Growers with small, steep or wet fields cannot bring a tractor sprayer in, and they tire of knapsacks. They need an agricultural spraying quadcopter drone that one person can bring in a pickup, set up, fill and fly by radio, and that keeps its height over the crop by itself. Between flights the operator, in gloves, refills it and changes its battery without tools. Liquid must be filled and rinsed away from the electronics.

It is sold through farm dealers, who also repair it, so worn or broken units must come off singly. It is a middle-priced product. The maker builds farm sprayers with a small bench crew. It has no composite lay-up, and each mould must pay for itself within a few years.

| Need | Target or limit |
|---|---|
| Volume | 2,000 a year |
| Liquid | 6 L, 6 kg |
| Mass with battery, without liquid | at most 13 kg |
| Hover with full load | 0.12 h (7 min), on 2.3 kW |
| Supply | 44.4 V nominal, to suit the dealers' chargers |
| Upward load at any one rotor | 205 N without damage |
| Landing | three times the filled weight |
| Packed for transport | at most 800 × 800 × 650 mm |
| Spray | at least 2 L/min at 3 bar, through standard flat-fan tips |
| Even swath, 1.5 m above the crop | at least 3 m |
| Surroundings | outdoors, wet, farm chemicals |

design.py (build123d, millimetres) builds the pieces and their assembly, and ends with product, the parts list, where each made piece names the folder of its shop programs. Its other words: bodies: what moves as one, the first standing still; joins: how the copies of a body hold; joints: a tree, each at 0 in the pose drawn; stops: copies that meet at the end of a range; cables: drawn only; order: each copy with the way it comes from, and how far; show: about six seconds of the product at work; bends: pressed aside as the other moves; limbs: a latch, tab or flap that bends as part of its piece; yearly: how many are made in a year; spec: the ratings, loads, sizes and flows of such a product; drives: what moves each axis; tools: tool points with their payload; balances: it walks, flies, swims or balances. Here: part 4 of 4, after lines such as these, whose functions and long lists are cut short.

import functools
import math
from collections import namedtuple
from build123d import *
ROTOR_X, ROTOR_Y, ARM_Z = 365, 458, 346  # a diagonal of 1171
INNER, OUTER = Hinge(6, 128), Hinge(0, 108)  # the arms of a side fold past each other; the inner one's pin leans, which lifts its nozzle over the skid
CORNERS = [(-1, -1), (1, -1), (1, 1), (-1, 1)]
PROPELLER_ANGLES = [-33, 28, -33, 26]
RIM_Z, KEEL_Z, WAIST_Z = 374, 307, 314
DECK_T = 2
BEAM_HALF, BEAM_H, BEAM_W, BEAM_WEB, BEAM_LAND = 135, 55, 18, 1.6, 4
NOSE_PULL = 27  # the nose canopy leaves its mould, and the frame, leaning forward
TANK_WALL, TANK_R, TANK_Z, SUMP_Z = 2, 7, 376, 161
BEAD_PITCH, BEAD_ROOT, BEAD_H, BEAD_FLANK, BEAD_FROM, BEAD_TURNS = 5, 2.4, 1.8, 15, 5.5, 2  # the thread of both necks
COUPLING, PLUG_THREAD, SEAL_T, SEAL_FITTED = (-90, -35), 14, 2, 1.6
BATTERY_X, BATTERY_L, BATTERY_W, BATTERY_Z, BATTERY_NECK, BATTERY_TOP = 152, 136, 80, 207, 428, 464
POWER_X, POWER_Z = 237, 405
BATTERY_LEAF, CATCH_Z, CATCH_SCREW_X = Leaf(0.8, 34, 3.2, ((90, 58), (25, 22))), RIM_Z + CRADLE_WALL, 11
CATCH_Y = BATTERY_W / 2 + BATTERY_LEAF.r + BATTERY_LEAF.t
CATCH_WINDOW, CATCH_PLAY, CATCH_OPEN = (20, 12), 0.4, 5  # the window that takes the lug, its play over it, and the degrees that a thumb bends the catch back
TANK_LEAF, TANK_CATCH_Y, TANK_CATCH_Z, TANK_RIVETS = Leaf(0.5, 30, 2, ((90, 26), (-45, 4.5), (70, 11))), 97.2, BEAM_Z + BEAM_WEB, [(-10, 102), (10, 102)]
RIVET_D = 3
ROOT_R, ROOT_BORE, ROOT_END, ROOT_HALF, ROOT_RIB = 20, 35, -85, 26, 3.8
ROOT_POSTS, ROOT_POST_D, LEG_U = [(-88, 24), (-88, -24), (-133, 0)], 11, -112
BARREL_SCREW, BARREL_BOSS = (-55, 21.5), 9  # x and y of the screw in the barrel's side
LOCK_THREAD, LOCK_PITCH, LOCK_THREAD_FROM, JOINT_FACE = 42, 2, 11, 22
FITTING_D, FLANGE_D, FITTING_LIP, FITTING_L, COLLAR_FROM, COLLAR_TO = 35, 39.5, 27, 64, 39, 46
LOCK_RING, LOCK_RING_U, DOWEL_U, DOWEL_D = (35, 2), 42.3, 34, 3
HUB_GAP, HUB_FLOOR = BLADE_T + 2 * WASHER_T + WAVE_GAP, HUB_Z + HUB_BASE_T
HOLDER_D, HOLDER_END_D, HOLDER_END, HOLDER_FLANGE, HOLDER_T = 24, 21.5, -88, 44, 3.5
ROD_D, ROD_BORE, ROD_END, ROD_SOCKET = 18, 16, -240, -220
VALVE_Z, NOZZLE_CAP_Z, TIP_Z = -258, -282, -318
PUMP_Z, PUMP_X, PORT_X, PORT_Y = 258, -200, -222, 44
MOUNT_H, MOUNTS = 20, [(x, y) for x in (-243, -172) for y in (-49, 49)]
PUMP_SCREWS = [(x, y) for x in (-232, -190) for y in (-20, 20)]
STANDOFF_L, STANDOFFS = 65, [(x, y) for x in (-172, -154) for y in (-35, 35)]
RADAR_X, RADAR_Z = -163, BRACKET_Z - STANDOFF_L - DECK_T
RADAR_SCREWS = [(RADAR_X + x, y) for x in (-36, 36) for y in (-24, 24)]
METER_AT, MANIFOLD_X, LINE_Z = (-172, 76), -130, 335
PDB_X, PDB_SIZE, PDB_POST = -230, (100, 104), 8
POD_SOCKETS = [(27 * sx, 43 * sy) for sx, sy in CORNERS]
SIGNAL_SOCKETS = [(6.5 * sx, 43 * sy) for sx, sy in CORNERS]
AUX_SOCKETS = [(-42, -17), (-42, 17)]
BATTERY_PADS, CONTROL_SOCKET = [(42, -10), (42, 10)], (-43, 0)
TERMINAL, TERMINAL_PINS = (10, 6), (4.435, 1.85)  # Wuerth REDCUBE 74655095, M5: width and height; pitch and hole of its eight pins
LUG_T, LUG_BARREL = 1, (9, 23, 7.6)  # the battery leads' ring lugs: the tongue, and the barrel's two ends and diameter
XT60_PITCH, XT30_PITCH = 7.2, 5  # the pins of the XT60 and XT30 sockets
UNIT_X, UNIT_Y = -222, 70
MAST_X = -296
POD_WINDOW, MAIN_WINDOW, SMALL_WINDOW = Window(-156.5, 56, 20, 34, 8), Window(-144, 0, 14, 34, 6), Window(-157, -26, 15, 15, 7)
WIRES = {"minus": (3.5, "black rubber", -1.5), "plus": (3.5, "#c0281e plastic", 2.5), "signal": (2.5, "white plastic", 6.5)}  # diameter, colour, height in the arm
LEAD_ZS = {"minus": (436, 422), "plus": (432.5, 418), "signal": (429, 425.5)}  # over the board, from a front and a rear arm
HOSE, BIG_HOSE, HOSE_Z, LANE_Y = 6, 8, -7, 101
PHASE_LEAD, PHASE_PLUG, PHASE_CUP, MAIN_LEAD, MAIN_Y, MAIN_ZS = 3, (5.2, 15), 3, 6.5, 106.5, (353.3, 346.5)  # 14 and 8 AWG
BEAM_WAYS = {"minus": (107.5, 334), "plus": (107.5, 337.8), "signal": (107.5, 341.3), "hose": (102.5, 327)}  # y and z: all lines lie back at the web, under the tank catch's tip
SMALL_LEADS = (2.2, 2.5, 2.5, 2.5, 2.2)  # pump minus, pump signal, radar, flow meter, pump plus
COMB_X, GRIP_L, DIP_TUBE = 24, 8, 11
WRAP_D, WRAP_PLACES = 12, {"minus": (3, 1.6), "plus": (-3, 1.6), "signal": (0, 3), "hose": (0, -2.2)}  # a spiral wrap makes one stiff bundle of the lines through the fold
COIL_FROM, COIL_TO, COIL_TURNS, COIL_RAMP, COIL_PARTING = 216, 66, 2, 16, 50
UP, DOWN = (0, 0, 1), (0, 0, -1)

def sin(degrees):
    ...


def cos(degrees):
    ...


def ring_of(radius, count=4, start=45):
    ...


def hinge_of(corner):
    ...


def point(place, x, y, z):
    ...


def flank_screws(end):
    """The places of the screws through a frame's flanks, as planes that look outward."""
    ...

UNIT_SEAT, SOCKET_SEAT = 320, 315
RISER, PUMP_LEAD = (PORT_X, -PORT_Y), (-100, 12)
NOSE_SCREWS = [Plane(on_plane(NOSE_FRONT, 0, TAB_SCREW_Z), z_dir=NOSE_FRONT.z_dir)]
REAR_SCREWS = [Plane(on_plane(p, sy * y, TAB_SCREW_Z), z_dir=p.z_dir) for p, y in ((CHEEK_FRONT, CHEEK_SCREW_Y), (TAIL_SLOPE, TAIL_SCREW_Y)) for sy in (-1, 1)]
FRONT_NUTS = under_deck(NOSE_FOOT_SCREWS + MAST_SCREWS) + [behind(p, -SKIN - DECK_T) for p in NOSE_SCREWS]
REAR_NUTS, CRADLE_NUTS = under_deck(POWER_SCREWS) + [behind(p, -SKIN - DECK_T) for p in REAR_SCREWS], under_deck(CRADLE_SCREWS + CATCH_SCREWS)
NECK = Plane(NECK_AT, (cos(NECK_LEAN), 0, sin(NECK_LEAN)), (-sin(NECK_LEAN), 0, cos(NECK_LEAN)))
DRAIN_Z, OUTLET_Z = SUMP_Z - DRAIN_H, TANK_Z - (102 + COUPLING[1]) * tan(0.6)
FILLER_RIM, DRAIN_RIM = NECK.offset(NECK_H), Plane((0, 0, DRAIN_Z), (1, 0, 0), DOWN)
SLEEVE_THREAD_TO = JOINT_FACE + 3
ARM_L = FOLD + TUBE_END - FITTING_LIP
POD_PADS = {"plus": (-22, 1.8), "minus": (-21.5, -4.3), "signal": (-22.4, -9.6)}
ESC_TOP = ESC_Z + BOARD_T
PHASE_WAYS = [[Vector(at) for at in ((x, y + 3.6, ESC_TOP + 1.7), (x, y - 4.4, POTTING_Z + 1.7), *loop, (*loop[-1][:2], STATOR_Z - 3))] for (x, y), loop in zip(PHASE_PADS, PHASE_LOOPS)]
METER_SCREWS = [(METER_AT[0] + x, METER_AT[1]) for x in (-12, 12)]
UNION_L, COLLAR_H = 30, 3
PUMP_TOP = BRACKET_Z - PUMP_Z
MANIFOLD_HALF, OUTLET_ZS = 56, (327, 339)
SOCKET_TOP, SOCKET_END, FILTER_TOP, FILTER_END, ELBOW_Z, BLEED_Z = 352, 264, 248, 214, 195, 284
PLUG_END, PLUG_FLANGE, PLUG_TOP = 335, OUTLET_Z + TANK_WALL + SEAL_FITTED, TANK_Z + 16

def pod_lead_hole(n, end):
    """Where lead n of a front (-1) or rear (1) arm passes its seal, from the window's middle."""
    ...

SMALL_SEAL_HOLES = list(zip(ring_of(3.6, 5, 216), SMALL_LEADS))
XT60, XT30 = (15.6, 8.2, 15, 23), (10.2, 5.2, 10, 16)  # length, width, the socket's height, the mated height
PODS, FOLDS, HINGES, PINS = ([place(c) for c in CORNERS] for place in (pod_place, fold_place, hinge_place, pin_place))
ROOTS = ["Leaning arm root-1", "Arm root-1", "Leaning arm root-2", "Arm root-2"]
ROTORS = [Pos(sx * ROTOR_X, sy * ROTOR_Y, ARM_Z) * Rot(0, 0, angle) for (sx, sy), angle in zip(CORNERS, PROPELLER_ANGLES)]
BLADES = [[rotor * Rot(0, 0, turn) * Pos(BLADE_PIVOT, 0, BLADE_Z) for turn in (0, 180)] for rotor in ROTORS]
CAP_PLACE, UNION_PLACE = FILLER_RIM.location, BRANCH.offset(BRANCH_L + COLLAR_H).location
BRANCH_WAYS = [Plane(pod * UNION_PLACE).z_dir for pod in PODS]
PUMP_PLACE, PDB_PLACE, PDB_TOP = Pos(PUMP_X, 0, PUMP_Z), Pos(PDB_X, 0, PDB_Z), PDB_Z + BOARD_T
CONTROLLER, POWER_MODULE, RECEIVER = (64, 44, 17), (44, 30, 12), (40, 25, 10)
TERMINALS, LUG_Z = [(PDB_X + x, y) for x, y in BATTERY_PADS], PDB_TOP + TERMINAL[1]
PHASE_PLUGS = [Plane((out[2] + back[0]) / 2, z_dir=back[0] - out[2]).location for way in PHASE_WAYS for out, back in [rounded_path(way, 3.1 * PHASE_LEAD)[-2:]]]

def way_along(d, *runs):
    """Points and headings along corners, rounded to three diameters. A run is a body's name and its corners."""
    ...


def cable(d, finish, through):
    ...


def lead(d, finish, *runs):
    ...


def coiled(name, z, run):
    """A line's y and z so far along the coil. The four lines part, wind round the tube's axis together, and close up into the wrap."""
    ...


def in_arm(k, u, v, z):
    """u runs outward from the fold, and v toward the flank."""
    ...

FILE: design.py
def arm_line(k, name, d, finish, z, in_pod, in_frame):
    """From the pod through the coil, the fold and the root's clamp into the frame."""
    arm, steps = f"arm {k + 1}", 12 * COIL_TURNS
    at, wrapped = lambda u, v: in_arm(k, u, v, z), lambda u: in_arm(k, u, *WRAP_PLACES[name])
    coil = lambda run: in_arm(k, COIL_FROM - run, *coiled(name, z, run))
    runs = [(COIL_FROM - COIL_TO) * n / steps for n in range(1, steps)]
    return cable(d, finish, [*way_along(d, (arm, *in_pod, at(COIL_FROM + 3, 0), at(COIL_FROM, 0))), *((arm, coil(run), (coil(run + 0.1) - coil(run - 0.1)).normalized()) for run in runs),
                             *way_along(d, (arm, wrapped(COIL_TO), wrapped(FITTING_LIP))),
                             *way_along(d, ("frame", wrapped(BARREL_SCREW[0] + GRIP_L / 2), wrapped(BARREL_SCREW[0] - GRIP_L - 2), at(ROOT_END + 1, 9), at(LEG_U, 22), *in_frame))])


def pod_lines(k):
    (sx, sy), pod, arm, top = CORNERS[k], PODS[k], f"arm {k + 1}", ESC_TOP
    in_beam = lambda name, x: (x, sy * BEAM_WAYS[name][0], BEAM_WAYS[name][1])
    lines = []
    for n, (name, (d, finish, z)) in enumerate(WIRES.items()):
        (x, y), high, (along, across) = POD_PADS[name], ARM_Z + z, pod_lead_hole(n, sx)
        seal = (POD_WINDOW.x + along, sy * (POD_WINDOW.y + across))
        run = [(140, sy * LANE_Y, high), in_beam(name, 116), in_beam(name, -98), (-120, sy * 88, high)] if sx > 0 else [(-145, sy * 88, high)]
        sockets, pole, plug = (SIGNAL_SOCKETS, 0, 7) if name == "signal" else (POD_SOCKETS, XT60_PITCH / (2 if name == "plus" else -2), XT60[3])
        end, over = (PDB_X + sockets[k][0] + pole, sockets[k][1]), LEAD_ZS[name][sx > 0]
        lines.append(arm_line(k, name, d, finish, z, [point(pod, x, y, top), point(pod, x, y, 2), point(pod, -54, 5.5 + 0.8 * y, 2)], [*run, (*seal, high), (*seal, over), (*end, over), (*end, PDB_TOP + plug)]))
    for way, plug in zip(PHASE_WAYS, PHASE_PLUGS):
        cups = [point(plug, 0, 0, end * (PHASE_PLUG[1] / 2 - PHASE_CUP)) for end in (-1, 1)]
        lines += [lead(PHASE_LEAD, "black rubber", (arm, *(point(pod, *at) for at in half))) for half in ((*way[:-2], cups[0]), (cups[1], *way[-2:]))]
    run = ([(140, sy * LANE_Y, ARM_Z + HOSE_Z), in_beam("hose", 96), in_beam("hose", MANIFOLD_X), (MANIFOLD_X, sy * MANIFOLD_HALF, OUTLET_ZS[0])] if sx > 0 else
           [(MANIFOLD_X, sy * 72, OUTLET_ZS[1]), (MANIFOLD_X, sy * MANIFOLD_HALF, OUTLET_ZS[1])])
    rise = [*(point(pod * UNION_PLACE, 0, 0, UNION_L + COLLAR_H + out) for out in (0, 10.5)), point(pod, -49, 0, -5)]
    wrap = [*way_along(WRAP_D, (arm, in_arm(k, COIL_TO, 0, 0), in_arm(k, FITTING_LIP, 0, 0))), *way_along(WRAP_D, ("frame", *(in_arm(k, BARREL_SCREW[0] + way * GRIP_L / 2, 0, 0) for way in (1, -1))))]
    return [*lines, arm_line(k, "hose", HOSE, "clear", HOSE_Z, rise, run), cable(WRAP_D, BLACK, wrap)]


def body_lines():
    fc_top, lines = PDB_TOP + CONTROLLER[2], []
    to_controller = lambda x, y, z: [(PDB_X + x, y, z), (PDB_X + x, y, fc_top)]
    in_grommet = [(PUMP_LEAD[0] + x, PUMP_LEAD[1] + y) for x, y in ring_of(2.8, 5, 216)]
    in_seal = [(SMALL_WINDOW.x + x, SMALL_WINDOW.y + y) for (x, y), _ in SMALL_SEAL_HOLES]
    into_bay = lambda n, z, over: [(*in_grommet[n], z), (in_grommet[n][0] - 12, in_seal[n][1], z), (*in_seal[n], z), (*in_seal[n], over)]
    for sy, finish in ((-1, "black rubber"), (1, "#c0281e plastic")):
        (x, y), aux = TERMINALS[sy > 0], [(PDB_X + x, y + sy * XT30_PITCH / 2) for x, y in AUX_SOCKETS]
        # The battery's leads run as a pair in one beam, so that their fields cancel at the compass.
        z, lug, n = MAIN_ZS[sy < 0], LUG_Z + LUG_BARREL[2] / 2, 0 if sy < 0 else 4
        lines.append(lead(MAIN_LEAD, finish, ("frame", (POWER_X, sy * 6, RIM_Z), (POWER_X, sy * 6, z - 2), (POWER_X, 57, z - 2), (146, 57, z), (96, MAIN_Y, z), (-84 - 6 * sy, MAIN_Y, z),
                                              *([(-108, 58, 351.5)] if sy < 0 else []), (MAIN_WINDOW.x, y, 351.5), (MAIN_WINDOW.x, y, lug), (x + LUG_BARREL[1], y, lug))))
        lines.append(lead(SMALL_LEADS[n], finish, ("frame", (PUMP_X + 82, in_grommet[n][1], PUMP_Z + 4), (*in_grommet[n], PUMP_Z + 4), *into_bay(n, 348.5 + 1.75 * (sy + 1), 414.5), (*aux[0], 414.5), (*aux[0], PDB_TOP + XT30[3]))))
        inlet, over = (UNIT_X - POWER_MODULE[0] / 2, UNIT_Y - 6 - sy * 2, RIM_Z + 6), 409.5 - 1.5 * sy
        lines.append(lead(2.2, finish, ("frame", (*aux[1], PDB_TOP + XT30[3]), (*aux[1], over), (-262, inlet[1] - 4, over), (-262, inlet[1] - 4, inlet[2]), inlet)))
    data = lambda *corners: lead(2.5, "black rubber", ("frame", *corners))
    lines += [data((PUMP_X + 82, 0, PUMP_Z - 4), (*in_grommet[1], PUMP_Z - 4), *into_bay(1, 355.5, 420), *to_controller(18, -16, 420)),
              data((RADAR_X + 20, 12, RADAR_Z), (RADAR_X + 20, 12, 233), (*in_grommet[2], 233), *into_bay(2, 359, 423.5), *to_controller(18, -8, 423.5)),
              data((METER_AT[0], METER_AT[1] - 14, PUMP_Z), (METER_AT[0], 44, PUMP_Z), (in_grommet[3][0], 44, PUMP_Z + 12), (*in_grommet[3], PUMP_Z + 12), *into_bay(3, 362.5, 410), *to_controller(27, 0, 410)),
              data((UNIT_X - 8, UNIT_Y - 8, RIM_Z + POWER_MODULE[2]), (UNIT_X - 8, UNIT_Y - 8, 410), *to_controller(0, 16, 410)),
              data((UNIT_X - 8, 8 - UNIT_Y, RIM_Z + RECEIVER[2]), (UNIT_X - 8, 8 - UNIT_Y, 410), *to_controller(0, -16, 410)),
              data((MAST_X + 20, 0, RIM_Z + 36), *to_controller(-14, 0, RIM_Z + 36)),
              data((PDB_X + CONTROL_SOCKET[0], 5, PDB_TOP + 7), (PDB_X + CONTROL_SOCKET[0], 5, 409), *to_controller(-26, 5, 409))]
    lines += [lead(DIP_TUBE, "clear", ("tank", (0, 0, DRAIN_Z + 44), (0, 0, 428), (*COUPLING, 428), (*COUPLING, PLUG_TOP))),
              lead(BIG_HOSE, "clear", ("frame", (COUPLING[0], COUPLING[1] + 22, ELBOW_Z), (COUPLING[0], METER_AT[1], ELBOW_Z), (COUPLING[0], METER_AT[1], PUMP_Z), (METER_AT[0] + 24, METER_AT[1], PUMP_Z))),
              lead(BIG_HOSE, "clear", ("frame", (METER_AT[0] - 24, METER_AT[1], PUMP_Z), (PORT_X, METER_AT[1], PUMP_Z), (PORT_X, PORT_Y + COLLAR_H, PUMP_Z))),
              lead(BIG_HOSE, "clear", ("frame", (*RISER, PUMP_Z + 15 + COLLAR_H), (*RISER, LINE_Z), (MANIFOLD_X - 8, RISER[1], LINE_Z)))]
    for d, y, x0, x1, z in ((3, 24, 92, 212, 498), (4, -37, 122, 186, 500)):  # the pack's own leads loop over its head
        low = BATTERY_TOP - (0 if d == 3 else 7)
        lines.append({"d": d, "finish": "black rubber", "through": [["battery", [x0, y, low], [0.6, 0, 0.8]], ["battery", [(x0 + x1) / 2, y, z - 8], [1, 0, 0]], ["battery", [x1, y, low], [0.6, 0, -0.8]]]})
    return lines


# ---------------------------------------------------------------- the product
PATCHED = ["Nose screw", "Canopy screw", "Deck screw", "Radar screw", "Pump screw", "Meter screw", "Leg screw", "Bulkhead screw", "Barrel screw", "Terminal screw"]  # in or near plastics that thread lock would crack, or not cure in


def in_full(name):
    """Every machine screw is locked against the rotors' shaking."""
    if not name.endswith(" screw") or name in ("Tapping screw", "Nozzle screw"):
        return name
    return f"{name}, nylon patch" if name in PATCHED else f"{name}, thread lock"


def all_of(name, count, first=1):
    return [f"{in_full(name)}-{n}" for n in range(first, first + count)]


def of_arm(k, **counts):
    """The copies of these pieces that belong to arm k."""
    return [copy for name, count in counts.items() for copy in all_of(name.replace("_", " "), count, k * count + 1)]


def blades_of(k):
    return all_of("Blade CCW" if k % 2 else "Blade CW", 2, k // 2 * 2 + 1)


def heading(place, x, y, z):
    return [round(v, 4) for v in point(place, x, y, z) - place.position]


def put(copies, way=UP, travel=40, **more):
    return {"put": [copies] if isinstance(copies, str) else copies, "from": [round(v, 4) for v in way], "travel": travel, **more}


def start(copies):
    return {"put": [copies] if isinstance(copies, str) else copies}


def group(name, steps, way=UP, travel=60, **more):
    return [{"group": name, "steps": steps}, put(f"@{name}", way, travel, **more)]


def along_screws(name, planes, first=1):
    return [put(copy, p.z_dir, 15) for copy, p in zip(all_of(name, len(planes), first), planes)]


def arm_steps(k):
    n, out, back = k + 1, heading(PODS[k], 1, 0, 0), heading(PODS[k], -1, 0, 0)
    one = lambda name: f"{in_full(name)}-{n}"
    bearing = lambda i: [f"Bearing outer ring-{2 * k + i}", f"Bearing inner ring-{2 * k + i}"]
    washers, up, down, aside = of_arm(k, Blade_washer=4), heading(PINS[k], *UP), heading(PINS[k], *DOWN), [heading(PODS[k], 0, way, 0) for way in (-1, 1)]
    bell = [start(one("Bell cap")), put(one("Motor shaft"), UP, 50), put(one("Magnet ring"), DOWN)]
    # The controller comes with its supply leads and its phase leads soldered on, and is potted in its lid on the bench; the stator's leads are plugged as the lid is shut.
    lid = [start(one("Pod lid")), put(one("Thermal pad")), put(one("Speed controller")), put(of_arm(k, Controller_screw=2)), put(one("Lens")), {"put": [one("Potting")], "in_place": "poured"}]
    pod = [start(one("Stator carrier")), put(bearing(1), DOWN), put(one("Bearing spacer")), put(one("Preload spring")), put(bearing(2)), put(of_arm(k, Stator=1, Windings=2)), put(one("Pod housing"), DOWN),
           put(of_arm(k, Carrier_screw=4), DOWN), *group(f"bell {n}", bell), put(one("Thrust washer"), DOWN), put(one("Shaft screw"), DOWN), put(one("Pod grommet"), back, 70),
           put(of_arm(k, Phase_plug=3), DOWN), *group(f"lid {n}", lid, DOWN), put(of_arm(k, Lid_screw=4), DOWN)]
    propeller = [start(one("Hub base")), put(of_arm(k, Blade_pin=2), DOWN), put(of_arm(k, Hub_spacer=4)), put(of_arm(k, Wave_washer=2)), put(washers[::2]), put(blades_of(k)), put(washers[1::2]),
                 put(one("Hub cover")), put(of_arm(k, Blade_screw=2))]
    bayonet = {"at": PODS[k].position, "axis": UP, "angle": 90}
    nozzle = [start(one("Nozzle body")), put(one("Drop rod")), put(one("Nozzle screw"), aside[0], 20), put(one("Nozzle nut"), aside[1], 15),
              *group(f"tip {n}", [start(one("Nozzle cap")), put(one("Spray tip"))], DOWN, 30, turn=bayonet)]
    fitting = [start(one("Arm fitting")), put(one("Cable bush"), back), put(one("Lock O-ring"), out), put(one("Arm tube"), out, 50), put(one("Tube dowel"), DOWN, 20)]
    return [put(one("Cable clamp"), out, 90), put(one("Barrel screw"), heading(FOLDS[k], 0, 1, 0), 12), put(one("Fold washer"), out), *group(f"fitting {n}", fitting, out), put(one("Fold pin"), up, 70), *(put(disc, down, 20) for disc in of_arm(k, Disc_spring=2)),
            put(one("Pin nut"), down), put(one("Lock sleeve"), out, 260), *group(f"pod {n}", pod, out), put(one("Key screw"), DOWN), put(of_arm(k, Clamp_screw=2)),
            put(one("Rod holder"), DOWN), put(of_arm(k, Holder_screw=4), DOWN, 100), *group(f"nozzle {n}", nozzle, DOWN), {"put": [one("Rod liner")], "in_place": "threaded"},
            put(of_arm(k, Hose_union=1, Union_collar=2), BRANCH_WAYS[k], 16),
            *group(f"propeller {n}", propeller), put(of_arm(k, Hub_screw=4))]


LEAD_SEALS = [*all_of("Pod lead seal", 2), "Battery lead seal-1", "Small lead seal-1"]


def skid_steps(n):
    ends = [k + 1 for k, (_, sy) in enumerate(CORNERS) if (sy > 0) == (n == 2)]
    steps = [start(f"Skid-{n}"), *({"put": [f"Foam sleeve-{k}"], "along": f"Skid-{n}"} for k in ends), put([f"Leg plug-{k}" for k in ends])]
    return group(f"skid {n}", steps, DOWN, 90)


def order():
    radar = [start("Radar plate-1"), put(all_of("Radar standoff", 4)), put(all_of("Lower standoff screw", 4), DOWN), put("Radar-1", DOWN), put(all_of("Radar screw", 4))]
    pump = [start("Pump bracket-1"), put("Hose grommet-1"), put(["Pump-1", "Pump rotor-1", *all_of("Pump collar", 2)], DOWN), put(all_of("Pump screw", 4)),
            put("Flow meter-1", DOWN), put(all_of("Meter screw", 2)), *group("radar", radar, DOWN, 80), put(all_of("Upper standoff screw", 4))]
    front_deck = [start("Front deck-1"), *along_screws("Deck nut", FRONT_NUTS), put(all_of("Board post", 4), DOWN), put("Bay vent-1", DOWN)]
    rear_deck = [start("Rear deck-1"), *along_screws("Deck nut", REAR_NUTS, len(FRONT_NUTS) + 1), put(all_of("Cradle nut", len(CRADLE_NUTS)), DOWN)]
    beam = lambda n, inward: [start(f"Side beam-{n}"), put([*all_of("Cable comb", 2, 2 * n - 1), f"Tank catch-{n}"], inward, 20), put(all_of("Catch rivet", 2, 2 * n - 1), DOWN, 20)]
    beams = [step for n, sy in ((1, -1), (2, 1)) for step in group(f"beam {n}", beam(n, (0, -sy, 0)), UP, 80)]
    board = [start("Distribution board-1"), put(all_of("Battery terminal", 2) + all_of("Pod socket", 4) + all_of("Pod fuse", 4) + all_of("Aux socket", 2))]
    cap = [start("Filler cap-1"), put("Filler gasket-1", -NECK.z_dir), put("Breather-1", NECK.z_dir)]
    through_neck = [[0, 0, 70], list(NECK.origin - Vector(*COUPLING, PLUG_FLANGE + 70) - NECK.z_dir * 40), list(NECK.z_dir * 140)]
    tank = [start("Tank-1"), {"group": "plug", "steps": [start("Tank plug-1"), put("Plug gasket-1", DOWN, 60)]}, {"put": ["@plug"], "path": through_neck}, put("Plug nut-1", DOWN, 60), put("Strainer-1", DOWN, 60), put("Tank stand-1", DOWN),
            *group("drain", [start("Drain cap-1"), put("Drain gasket-1")], DOWN, 26, lead=BEAD_PITCH, at=DRAIN_RIM.origin), *group("cap", cap, NECK.z_dir, 24, lead=BEAD_PITCH, at=FILLER_RIM.origin)]
    return [start("Front frame-1"), *beams, put("Rear frame-1", DOWN, 90), *along_screws("Flank screw", flank_screws(-1) + flank_screws(1)),
            put(ROOTS, UP, 70), put(all_of("Lower root screw", 12), DOWN), put(all_of("Pump mount", 4), DOWN), put(all_of("Upper mount screw", 4), UP, 80),
            put("Manifold-1", UP, 70), put(all_of("Tapping screw", 2), UP, 70), put(["Tank socket-1", "Bleed collar-1"], DOWN, 60), put("Socket nut-1", UP, 70), put("Grommet-1", DOWN),
            *group("pump", pump, DOWN), put(all_of("Lower mount screw", 4), DOWN), put(["Line filter-1", *all_of("Filter collar", 2)], DOWN), put("Elbow-1", DOWN),
            *(step for k in range(4) for step in arm_steps(k)),  # leads and hoses are laid, and tried under pressure, before the decks shut them in
            *group("front deck", front_deck), *group("rear deck", rear_deck), put(all_of("Upper root screw", 12) + all_of("Beam screw", 4)), put(all_of("Tank pad", 2)),
            *skid_steps(1), *skid_steps(2), put(all_of("Leg screw", 4)), put("Battery cradle-1", UP, 190), put(all_of("Cradle screw", 4)), put("Battery catch-1"), put(all_of("Catch screw", 2)),
            put("Power socket-1"), put(all_of("Deck screw", 2)),  # its two leads come with their lugs crimped on, which pass both decks
            *group("board", board), put(all_of("Board screw", 4)), put(["Flight controller-1", "Power module-1", "Receiver-1", "Satellite antenna-1"]),
            put(all_of("Deck screw", 2, 3)), put(all_of("Pod plug", 4) + all_of("Aux plug", 2)), put(all_of("Ring lug", 2)), put(all_of("Terminal screw", 2)), put(LEAD_SEALS, UP, 10), put("Bay gasket-1", UP, 60),
            put("Nose canopy-1", (-sin(NOSE_PULL), 0, cos(NOSE_PULL)), 120), *along_screws("Nose screw", NOSE_SCREWS), put(all_of("Bulkhead screw", 2)),
            put("Rear canopy-1", UP, 120), *along_screws("Canopy screw", REAR_SCREWS), *group("tank", tank, UP, 380), put(["Battery-1", "Battery head-1"], UP, 270)]


def stowed(k):
    """The hub across its arm, and both blades folded back along it; an outer arm's blades point a little outward, past the inner pod."""
    across = (PODS[k].orientation.Z - PROPELLER_ANGLES[k] + 90) % 360 - 180
    return {f"rotor {k + 1}": across - BLADES_ASIDE if k % 2 else -across, f"blade {k + 1}a": -BLADE_STOWED, f"blade {k + 1}b": BLADE_STOWED}


def thread(male, d, pitch, a, b):
    return {"male": male, "d": d, "pitch": pitch, "from": list(a), "to": list(b)}


def made(material, finish, *names, **more):
    return {name: {"folder": name.lower().replace(" ", "_"), "material": material, "finish": finish, **more} for name in names}


def standard(size, *names):
    # Black zinc-nickel plated, against the wet
    return {in_full(name): {"bought": size, "finish": "blackened steel"} for name in names}


def unit(name, finish, material, grams, **more):
    return {"bought": name, "finish": finish, "material": material, "grams": grams, **more}


BLACK, PAINT, ANODISED, ORANGE, GREEN, BLUE = "#1d1d1f plastic", "black paint", "black anodised", "#ffa21a plastic", "#14c81e plastic", "#2626b4 plastic"
MOTOR = "frameless outrunner motor, stator 62 x 15 with 24 slots, rotor with 28 magnets, 180 rpm/V, 50 V 52 A, sensorless"
PUMP = "brushless motor with diaphragm pump head and controller, 48 V 60 W, 5 L/min, 6 bar"
PACK = "lithium polymer battery 12S 44.4 V 8 Ah, 25 C, in a hard case with protection board, thermistor and fuse"
UNION, FILTER, SOCKET = "push-fit hose union 6 mm", "in-line filter 50 mesh, 8 mm push-fit", "self-sealing hose coupling, bulkhead socket M16x1.5 with bleed port"
CATCH_ROOT = [BATTERY_X, (BATTERY_W + BATTERY_LEAF.t) / 2, CATCH_Z + BATTERY_LEAF.r + BATTERY_LEAF.t]
LOCK_FREE, LOCK_TRAVEL, BLADE_FOLD, BLADE_STOWED, BLADES_ASIDE = 14, 20, 92, 86, 9

pieces = {
    **made("PA6-GF30", BLACK, "Front frame", "Rear frame", "Battery cradle", "Blade CW", "Blade CCW", "Rod holder"),
    **made("PA6-GF30", BLACK, "Lock sleeve", threads=[thread(False, LOCK_THREAD, LOCK_PITCH, (0, 0, LOCK_THREAD_FROM), (0, 0, SLEEVE_THREAD_TO))]),
    **made("ASA", ORANGE, "Nose canopy", "Rear canopy"),
    **made("HDPE", "#f2f2f0 plastic", "Tank"),
    **made("PP", BLACK, "Filler cap", "Tank stand"),
    **made("PP", "#d8d8d6 plastic", "Drain cap"),
    **made("PC", GREEN, "Lens"),
    **made("foam", "white plastic", "Filler gasket", "Drain gasket"),  # closed-cell polyethylene
    **made("foam", "black rubber", "Bay gasket"),  # closed-cell EPDM, self-adhesive
    **made("rubber EPDM", "black rubber", "Tank pad"),
    **made("silicone", "grey rubber", "Thermal pad"),
    **made("foam", "black rubber", "Foam sleeve"),
    **made("aluminium 6063-T6", PAINT, "Side beam"),
    **made("aluminium 6061-T6", PAINT, "Skid"),
    **made("aluminium 5052-H32", ANODISED, "Front deck", "Rear deck", "Pump bracket", "Radar plate"),
    **made("aluminium 6061-T6", ANODISED, "Hub base", "Hub cover"),
    **made("aluminium 6061-T6", "aluminium", "Stator carrier"),
    **made("aluminium A380", PAINT, "Arm fitting", "Pod housing", "Pod lid", "Bell cap"),
    **made("aluminium A380", PAINT, "Arm root", "Leaning arm root", threads=[thread(True, LOCK_THREAD, LOCK_PITCH, (JOINT_FACE, 0, 0), (LOCK_THREAD_FROM, 0, 0))]),
    **made("bolt steel 23MnB4", "blackened steel", "Fold pin"),
    **made("stainless steel 303", "stainless steel", "Motor shaft", "Blade pin"),
    **made("stainless spring steel 301", "stainless steel", "Battery catch", "Tank catch", flexible=True),
    **made("FR4", "green plastic", "Distribution board", "Speed controller"),
    **standard("ISO7380 M3x6", "Nose screw", "Canopy screw", "Deck screw", "Upper mount screw", "Lower mount screw", "Upper standoff screw", "Lower standoff screw", "Radar screw", "Board screw",
               "Controller screw", "Meter screw"),
    **standard("ISO7380 M4x8", "Flank screw", "Cradle screw", "Catch screw", "Pump screw", "Shaft screw"),
    **standard("ISO7380 M3x8", "Bulkhead screw"),
    **standard("ISO7380 M5x8", "Terminal screw"),
    **standard("ISO7380 M5x10", "Upper root screw", "Lower root screw"),
    **standard("ISO7380 M6x16", "Leg screw"),
    **standard("ISO7380 M3x22", "Hub screw"),
    **standard("ISO7380 M4x6", "Beam screw", "Blade screw", "Key screw", "Barrel screw"),
    **standard("ISO4762 M3x8", "Carrier screw"),
    **standard("ISO4762 M3x14", "Lid screw", "Nozzle screw"),
    **standard("ISO4762 M4x14", "Clamp screw"),
    **standard("ISO10642 M3x8", "Holder screw"),
    **standard("TAPPING 2.9x9.5", "Tapping screw"),
    "Pin nut": {"bought": "ISO10511 M4"},
    "Nozzle nut": {"bought": "ISO10511 M3", "finish": "blackened steel"},
    "Tube dowel": {"bought": f"ISO2338 {DOWEL_D}x6", "finish": "stainless steel"},
    "Catch rivet": {"bought": f"RIVET {RIVET_D}x{BEAM_WEB + TANK_LEAF.t}", "finish": "stainless steel"},
    "Lock O-ring": {"bought": "ORING {}x{}".format(*LOCK_RING), "finish": "black rubber", "material": "rubber EPDM"},
    "Deck nut": {"bought": "CLINCH M3", "finish": "stainless steel"},
    "Cradle nut": {"bought": "CLINCH M4", "finish": "stainless steel"},
    "Board post": {"bought": f"STANDOFF M3x{DECK_T + PDB_POST}", "finish": "stainless steel"},
    "Bearing outer ring": {"bought": "BEARING 6900"},
    "Bearing inner ring": {"bought": "BEARING 6900"},
    "Thrust washer": unit("washer 4.3 x 13.5 x 1.5", "stainless steel", "stainless steel 304", 1.5),
    "Bearing spacer": unit("spacer 13 x 10.2 x 17", "aluminium", "aluminium 6061-T6", 2.3),
    "Hub spacer": unit(f"spacer 5 x 3.2 x {HUB_GAP:g}", ANODISED, "aluminium 6061-T6", 0.3),
    "Preload spring": unit("wave spring washer for a 22 mm bearing seat, 1.8 high when free, 45 N at 1", "stainless steel", "stainless spring steel 301", 0.2),
    "Wave washer": unit("wave spring washer 8.4 x 16 x 0.2, 1.8 high when free, 30 N at 0.8", "stainless steel", "stainless spring steel 301", 0.2),
    "Disc spring": unit("disc spring 12 x 4.2 x 0.6, 1 high when free, 550 N at 0.7", "stainless steel", "stainless spring steel 301", 0.5),
    "Fold washer": unit("friction washer 5.2 x 12 x 1", "brass", "phosphor bronze", 0.8),
    "Potting": unit("clear two-part silicone potting compound, 11 mL", "clear", "silicone", 11),
    "Blade washer": unit("friction washer 8.2 x 16 x 0.6", BLACK, "acetal (POM)", 0.1),
    "Leg plug": unit("ribbed tube insert for 20 x 1 tube, M6", BLACK, "PA6-GF30", 8, threads=[thread(False, 6, 1, (0, 0, 0), (0, 0, -20))]),
    "Arm tube": unit(f"carbon fibre tube 30 x 27, cut {ARM_L} long and drilled to order", "#2a2a2c plastic", "carbon fibre", 43),
    "Drop rod": unit(f"carbon fibre tube 18 x 16, {HOLDER_END - ROD_END} long", "#2a2a2c plastic", "carbon fibre", 13),
    "Stator": unit(MOTOR, "steel", "electrical steel M270-35A", 125),
    "Windings": unit(MOTOR, "copper", "copper", 15),
    "Magnet ring": unit(MOTOR, PAINT, "steel", 135),
    "Nozzle body": unit("nozzle body with diaphragm anti-drip valve, clamp for 18 mm tube and 6 mm push fitting", BLACK, "PA6-GF30", 32),
    "Nozzle cap": unit("quick-fitting bayonet nozzle cap with hexagon seat and FKM seal", GREEN, "acetal (POM)", 7),
    "Spray tip": unit("flat fan spray tip 110-015 with hexagon flange, 0.59 L/min at 3 bar", GREEN, "acetal (POM)", 2),
    "Hose union": unit(UNION, BLACK, "acetal (POM)", 4),
    "Union collar": unit(UNION, BLUE, "acetal (POM)", 0.3),
    "Rod liner": unit("polyurethane hose 6 x 4, 10 bar, 200 long", "clear", "TPU", 3.7),
    "Tank plug": unit("self-sealing hose coupling, bulkhead plug M14x1.5 with 8 mm stem", BLACK, "acetal (POM)", 7, threads=[thread(True, PLUG_THREAD, 1.5, (0, 0, SOCKET_TOP + 6), (0, 0, OUTLET_Z + 1))]),
    "Plug nut": unit("bulkhead nut M14x1.5", BLACK, "PA6", 1, threads=[thread(False, PLUG_THREAD, 1.5, (0, 0, 0), (0, 0, 5))]),
    "Plug gasket": unit("flat gasket 14 x 22 x 2", "black rubber", "rubber FKM", 0.8),
    "Pod grommet": unit("slit oblong cable grommet 20 x 10", "black rubber", "rubber EPDM", 1),
    "Cable clamp": unit("slit sealing insert 35 x 12", "black rubber", "rubber EPDM", 7),
    "Cable bush": unit("open snap bush 25 x 14 with flared bore", BLACK, "PA6", 1.5),
    "Cable comb": unit("self-adhesive cable comb 50 x 10 for six lines", "black rubber", "rubber EPDM", 2.4),
    "Pod lead seal": unit("slit multiple cable grommet 34 x 20 for six leads and 2 mm sheet", "black rubber", "rubber EPDM", 3),
    "Battery lead seal": unit("slit multiple cable grommet 34 x 14 for two leads and 2 mm sheet", "black rubber", "rubber EPDM", 2),
    "Small lead seal": unit("slit multiple cable grommet 15 for five leads and 2 mm sheet", "black rubber", "rubber EPDM", 1),
    "Bay vent": unit("snap-in membrane vent 6 mm, IP67", BLACK, "PP", 0.3),
    "Hose grommet": unit("grommet 14 x 9 for 2 mm sheet", "black rubber", "rubber EPDM", 1),
    "Tank socket": unit(SOCKET, BLACK, "acetal (POM)", 24, threads=[thread(True, 16, 1.5, (0, 0, SOCKET_TOP), (0, 0, SOCKET_SEAT))]),
    "Bleed collar": unit(SOCKET, BLUE, "acetal (POM)", 0.3),
    "Socket nut": unit("bulkhead nut M16x1.5", BLACK, "PA6", 2, threads=[thread(False, 16, 1.5, (0, 0, 0), (0, 0, 5))]),
    "Line filter": unit(FILTER, BLACK, "acetal (POM)", 12),
    "Filter collar": unit(FILTER, BLUE, "acetal (POM)", 0.5),
    "Elbow": unit("push-fit hose elbow 8 mm", BLACK, "acetal (POM)", 7),
    "Strainer": unit("suction strainer 25 mm, 30 mesh", "white plastic", "PP", 4),
    "Breather": unit("push-in tank vent valve 6 mm", BLACK, "PP", 0.5),
    "Grommet": unit("cable grommet 14 x 10", "black rubber", "rubber EPDM", 1),
    "Pump": unit(PUMP, BLACK, "PA6-GF30", 270, threads=[thread(False, 4, 0.7, (x - PUMP_X, y, PUMP_TOP), (x - PUMP_X, y, PUMP_TOP - 7.5)) for x, y in PUMP_SCREWS]),
    "Pump rotor": unit(PUMP, "steel", "steel", 90),
    "Pump collar": unit(PUMP, BLUE, "acetal (POM)", 0.5),
    # A rubber buffer with a steel nut in each end, as one piece
    "Pump mount": unit("anti-vibration mount 12 x 20, M3", BLACK, "steel", 5, threads=[thread(False, 3, 0.5, (0, 0, a), (0, 0, b)) for a, b in ((0, 6), (MOUNT_H, MOUNT_H - 6))]),
    "Radar standoff": unit("round standoff M3 x 65", "dark grey paint", "aluminium 6061-T6", 4.5, threads=[thread(False, 3, 0.5, (0, 0, a), (0, 0, b)) for a, b in ((0, 8), (STANDOFF_L, STANDOFF_L - 8))]),
    "Radar": unit("terrain radar 24 GHz, 5 V 1.5 W", BLACK, "PC", 110, threads=[thread(False, 3, 0.5, (x - RADAR_X, y, 0), (x - RADAR_X, y, -6)) for x, y in RADAR_SCREWS]),
    "Flow meter": unit("turbine flow meter 0.3 to 6 L/min, 5 V", BLACK, "acetal (POM)", 25,
                       threads=[thread(False, 3, 0.5, (x - METER_AT[0], 0, PUMP_TOP), (x - METER_AT[0], 0, PUMP_TOP - 6)) for x, _ in METER_SCREWS]),
    "Manifold": unit("push-fit manifold, 8 mm to four 6 mm", BLACK, "acetal (POM)", 30),
    "Phase plug": unit("3.5 mm bullet plug and socket in a shrink sleeve, 60 A", "black rubber", "brass C360", 1.2),
    "Battery terminal": unit("solder terminal REDCUBE 74655095, M5, 85 A lasting", "steel", "brass C360", 4, threads=[thread(False, 5, 0.8, (0, 0, TERMINAL[1]), (0, 0, 0))]),
    "Ring lug": unit("crimp ring terminal 8 AWG, M5, tinned, with shrink sleeve", "steel", "copper", 3),
    "Pod socket": unit("XT60 board socket, 60 A", "#e8b81c plastic", "PA6", 4),
    "Pod plug": unit("XT60 cable plug, 60 A", "#e8b81c plastic", "PA6", 4),
    "Pod fuse": unit("board fuse 60 A, 75 V DC, with solder caps", "white plastic", "FR4", 1),
    "Aux socket": unit("XT30 board socket, 30 A", "#e8b81c plastic", "PA6", 1),
    "Aux plug": unit("XT30 cable plug, 30 A", "#e8b81c plastic", "PA6", 1),
    "Flight controller": unit("flight controller with gyros, accelerometers and barometer, 5 V 3 W", "dark grey paint", "aluminium 6061-T6", 85),
    "Power module": unit("power module, 60 V to 5 V 4 A, with voltage sensing", BLACK, "ABS", 35),
    "Receiver": unit("radio receiver 2.4 GHz, 5 V 0.5 W", BLACK, "ABS", 14),
    "Satellite antenna": unit("satellite receiver and compass on its stand, 5 V 0.5 W", BLACK, "ABS", 40),
    "Battery": unit(PACK, "#b4b4b6 plastic", "PC", 2020),
    "Battery head": unit(PACK, BLACK, "PC", 180),
    "Power socket": unit("anti-spark blind-mate battery socket with floating contacts, 200 A", BLACK, "PA6", 40),
}

bodies = {"frame": [], "tank": ["Tank-1", "Tank stand-1", "Strainer-1", "Tank plug-1", "Plug gasket-1", "Plug nut-1"], "cap": ["Filler cap-1", "Filler gasket-1", "Breather-1"],
          "drain": ["Drain cap-1", "Drain gasket-1"], "battery": ["Battery-1", "Battery head-1"], "pump rotor": ["Pump rotor-1"]}

joins = [*([f"Tank pad-{n}", f"Side beam-{n}", "glue"] for n in (1, 2)), ["Strainer-1", "Tank-1", "snap"], ["Tank stand-1", "Tank-1", "snap"],
         ["Breather-1", "Filler cap-1", "snap"], ["Hose grommet-1", "Pump bracket-1", "snap"], *([seal, "Front deck-1", "snap"] for seal in (*LEAD_SEALS, "Bay vent-1")), ["Bay gasket-1", "Front deck-1", "glue"],
         *([comb, f"Side beam-{n}", "glue"] for n in (1, 2) for comb in all_of("Cable comb", 2, 2 * n - 1)), *([cube, "Distribution board-1", "solder"] for cube in all_of("Battery terminal", 2) + all_of("Pod fuse", 4)),
         *([nut, "Front deck-1", "press"] for nut in all_of("Deck nut", len(FRONT_NUTS)) + all_of("Board post", 4)),
         *([nut, "Rear deck-1", "press"] for nut in all_of("Deck nut", len(REAR_NUTS), len(FRONT_NUTS) + 1) + all_of("Cradle nut", len(CRADLE_NUTS))),
         ["Filler gasket-1", "Filler cap-1", "snap"], ["Drain gasket-1", "Drain cap-1", "snap"], ["Grommet-1", "Front frame-1", "snap"],
         ["Battery head-1", "Battery-1", "glue"],  # the two halves of the pack's sealed case
         ["Line filter-1", "Tank socket-1", "press"], ["Elbow-1", "Line filter-1", "press"],  # push-fit collets, which release by hand
         ["Flight controller-1", "Distribution board-1", "glue"], ["Power module-1", "Front deck-1", "glue"], ["Receiver-1", "Front deck-1", "glue"],  # foam tape, not drawn
         *(join for kind, count in (("Pod", 4), ("Aux", 2)) for n in range(1, count + 1)  # the plugs hold by their sprung contacts
           for join in ([f"{kind} socket-{n}", "Distribution board-1", "solder"], [f"{kind} plug-{n}", f"{kind} socket-{n}", "press"]))]
joints = [{"name": "tank lift", "type": "slide", "on": "frame", "moves": "tank", "at": [0, 0, TANK_Z], "axis": UP, "range": [0, 380], "comes_out": True, "holds_by": ["Tank catch-1", "Tank-1"]},
          *({"name": name, "type": "screw", "on": "tank", "moves": body, "at": rim.origin, "axis": rim.z_dir, "pitch": BEAD_PITCH, "range": [0, 1800], "comes_out": True}
            for name, body, rim in (("filler cap", "cap", FILLER_RIM), ("drain cap", "drain", DRAIN_RIM))),
          {"name": "battery lift", "type": "slide", "on": "frame", "moves": "battery", "at": [BATTERY_X, 0, BATTERY_Z], "axis": UP, "range": [0, 270], "comes_out": True, "holds_by": ["Battery catch-1", "Battery-1"],
           "after": {"battery release": CATCH_OPEN}},
          {"name": "pump", "type": "hinge", "on": "frame", "moves": "pump rotor", "at": PUMP_PLACE.position, "axis": [1, 0, 0]}]
stops = [{"joint": "tank lift", "at": 0, "between": ["Tank-1", "Tank pad-1"]}, {"joint": "battery lift", "at": 0, "between": ["Battery-1", "Battery cradle-1"]}]
drives = [{"joint": "pump", "by": ["Pump-1", "Pump rotor-1"], "rated": 0.15, "peak": 0.35, "speed": 18000}]
for k, (sx, sy) in enumerate(CORNERS):
    n, hand, hinge = k + 1, 1 if k % 2 else -1, hinge_of((sx, sy))
    one = lambda name: f"{name}-{n}"
    bodies[f"arm {n}"] = of_arm(k, Arm_fitting=1, Arm_tube=1, Tube_dowel=1, Cable_bush=1, Pod_housing=1, Pod_grommet=1, Clamp_screw=2, Key_screw=1, Stator_carrier=1, Carrier_screw=4, Stator=1, Windings=2,
                                Bearing_outer_ring=2, Preload_spring=1, Pod_lid=1, Lid_screw=4, Thermal_pad=1, Speed_controller=1, Controller_screw=2, Potting=1, Phase_plug=3, Lens=1, Rod_holder=1, Holder_screw=4,
                                Drop_rod=1, Rod_liner=1, Nozzle_body=1, Nozzle_screw=1, Nozzle_nut=1, Spray_tip=1, Nozzle_cap=1, Hose_union=1, Union_collar=2) + [one("Lock O-ring")]
    bodies[f"lock {n}"] = [one("Lock sleeve")]
    bodies[f"rotor {n}"] = of_arm(k, Bearing_inner_ring=2, Bearing_spacer=1, Magnet_ring=1, Bell_cap=1, Motor_shaft=1, Thrust_washer=1, Shaft_screw=1, Hub_base=1, Hub_cover=1, Hub_spacer=4, Hub_screw=4, Blade_pin=2, Wave_washer=2, Blade_washer=4, Blade_screw=2)
    # The nozzle cap's seal keeps its bayonet tight, and the liner sits in a push-fit collet at each end
    joins += [[one(a), one(b), how] for a, b, how in (("Arm tube", "Arm fitting", "glue"), ("Pod housing", "Arm tube", "clamp"), ("Stator", "Stator carrier", "glue"), ("Magnet ring", "Bell cap", "glue"),
                                                      ("Motor shaft", "Bell cap", "press"), ("Potting", "Pod lid", "glue"), ("Tube dowel", "Arm fitting", "press"), ("Lens", "Pod lid", "glue"),
                                                      ("Drop rod", "Rod holder", "glue"), ("Nozzle body", "Drop rod", "clamp"), ("Nozzle cap", "Nozzle body", "press"), ("Hose union", "Rod liner", "press"),
                                                      ("Rod liner", "Nozzle body", "press"), ("Pod grommet", "Pod housing", "press"), ("Cable bush", "Arm fitting", "snap"))]
    joins += [[one("Leg plug"), f"Skid-{1 + (sy > 0)}", "press"], [one("Foam sleeve"), f"Skid-{1 + (sy > 0)}", "press"], [one("Cable clamp"), ROOTS[k], "press"],
              [f"Bearing outer ring-{2 * k + 1}", one("Stator carrier"), "press"], *([pin, one("Hub base"), "press"] for pin in of_arm(k, Blade_pin=2))]
    joints += [{"name": f"fold {n}", "type": "hinge", "on": "frame", "moves": f"arm {n}", "at": PINS[k].position, "axis": heading(HINGES[k], *UP), "range": [0, hinge.angle],
                "after": {f"lock {n}": 360 * LOCK_FREE / LOCK_PITCH, **stowed(k), **stowed(CORNERS.index((-sx, sy)))}, "holds_by": [one("Fold washer"), one("Arm fitting")]},
               {"name": f"lock {n}", "type": "screw", "on": f"arm {n}", "moves": f"lock {n}", "at": FOLDS[k].position, "axis": heading(PODS[k], 1, 0, 0), "pitch": LOCK_PITCH,
                "range": [0, 360 * LOCK_TRAVEL / LOCK_PITCH], "comes_out": True, "holds_by": [one("Lock O-ring"), one("Lock sleeve")]},
               {"name": f"rotor {n}", "type": "hinge", "on": f"arm {n}", "moves": f"rotor {n}", "at": ROTORS[k].position, "axis": [0, 0, hand]}]
    stops += [{"joint": f"fold {n}", "at": at, "between": [one("Arm fitting"), ROOTS[k]]} for at in (0, hinge.angle)]
    # Direct drive of 0.053 N m an ampere: 1.1 N m lifts 43 N in hover, and 2.7 N m lifts 105 N at 6,500 rpm.
    drives.append({"joint": f"rotor {n}", "by": [one("Stator"), one("Magnet ring")], "rated": 1.3, "peak": 2.7, "speed": 39000})
    for letter, copy, place, pad in zip("ab", blades_of(k), BLADES[k], of_arm(k, Blade_washer=4)[1::2]):
        bodies[f"blade {n}{letter}"] = [copy]
        joints.append({"name": f"blade {n}{letter}", "type": "hinge", "on": f"rotor {n}", "moves": f"blade {n}{letter}", "at": place.position, "axis": UP, "range": [-BLADE_FOLD, BLADE_FOLD], "holds_by": [pad, copy]})

spin = lambda turns: {"pump": 360 * turns, **{f"rotor {n}": 360 * turns for n in range(1, 5)}}
stowing = {name: value + 360 * 14 * name.startswith("rotor") for k in range(4) for name, value in stowed(k).items()}
unlocked = {f"lock {n}": 360 * LOCK_FREE / LOCK_PITCH for n in range(1, 5)}
flows = [{"of": "water", "bar": 3, "in": point(PODS[0] * UNION_PLACE, 0, 0, UNION_L - 2), "out": point(PODS[0], 0, 0, TIP_Z + 2.5), "bore": 0.9},
         {"of": "water", "bar": 0.3, "in": [*COUPLING, PLUG_TOP - 2], "out": [COUPLING[0], COUPLING[1] + 20, ELBOW_Z], "bore": 5}]

product = {
    "name": "Agricultural spraying quadcopter drone, 6 litres",
    "yearly": 2000,
    "pieces": pieces,
    "bodies": bodies,
    "joins": joins,
    "joints": joints,
    "stops": stops,
    "limbs": [{"name": "battery release", "of": "Battery catch-1", "box": [[BATTERY_X - 20, BATTERY_W / 2 - 1, CATCH_ROOT[2]], [BATTERY_X + 20, CATCH_Y + 10, BATTERY_TOP]],
               "at": CATCH_ROOT, "axis": [-1, 0, 0], "range": [0, CATCH_OPEN]}],
    "bends": [["Battery catch-1", "Battery-1"], *([copy, "Tank-1"] for copy in all_of("Tank catch", 2))],
    "drives": drives,
    "tools": [{"on": "Tank-1", "at": [-20, 0, SUMP_Z + 202], "payload_kg": 6}],
    "balances": True,
    # Rails. 44.4 V (50.4 full) from the battery through the power socket and two 8 AWG leads, whose ring lugs are screwed to the distribution board: 52 A in hover, 195 A for seconds.
    #   From its XT60 sockets, each behind a 60 A fuse, two 14 AWG leads to each speed controller (13 A, 49 A peak), and three of 14 AWG, each with a bullet plug, from there to the stator (21 A, 52 A peak).
    #   Each speed controller measures its current, voltage and temperature, limits the current to 52 A, and trips in hardware at 61 A.
    #   From its fused XT30 sockets, two 20 AWG leads each to the pump (1.3 A) and the power module (0.5 A).
    # 5 V 4 A from the power module to the flight controller, and from there through their own cables to receiver, antenna, radar and flow meter.
    # Signals: four pulses from the flight controller through the board and a twin lead in each arm; one to the pump. The rotors have no encoder or brake.
    # The signal leads end in small keyed plugs, and the dip tube on barbs, which are not drawn
    # The speed controllers are potted. The distribution board is varnished, and lies with the units in a bay that a gasket and four lead seals shut.
    # Through each fold the three leads and the hose lie in a 12 mm spiral wrap, which is the last line of each arm.
    # There is no stop button: the pilot disarms by radio, and lifting the battery cuts every rail.
    "cables": [*(line for k in range(4) for line in pod_lines(k)), *body_lines()],
    "order": order(),
    "show": [{"move": spin(1), "seconds": 0.7}, {"move": spin(13), "seconds": 3, "steady": True}, {"move": {**stowing, **unlocked}, "seconds": 1},
             {"move": {"fold 1": INNER.angle, "fold 3": INNER.angle}, "seconds": 1}, {"move": {"fold 2": OUTER.angle, "fold 4": OUTER.angle}, "seconds": 1}],
    "spec": {"grams": 10000, "volts": 44.4, "watts": 2300, "run_hours": 0.12, "use": "outdoor, wet", "rpm": 4150, "flows": flows,
             "loads": [{"on": "Pod housing-1", "newtons": 205, "way": UP}]},
}
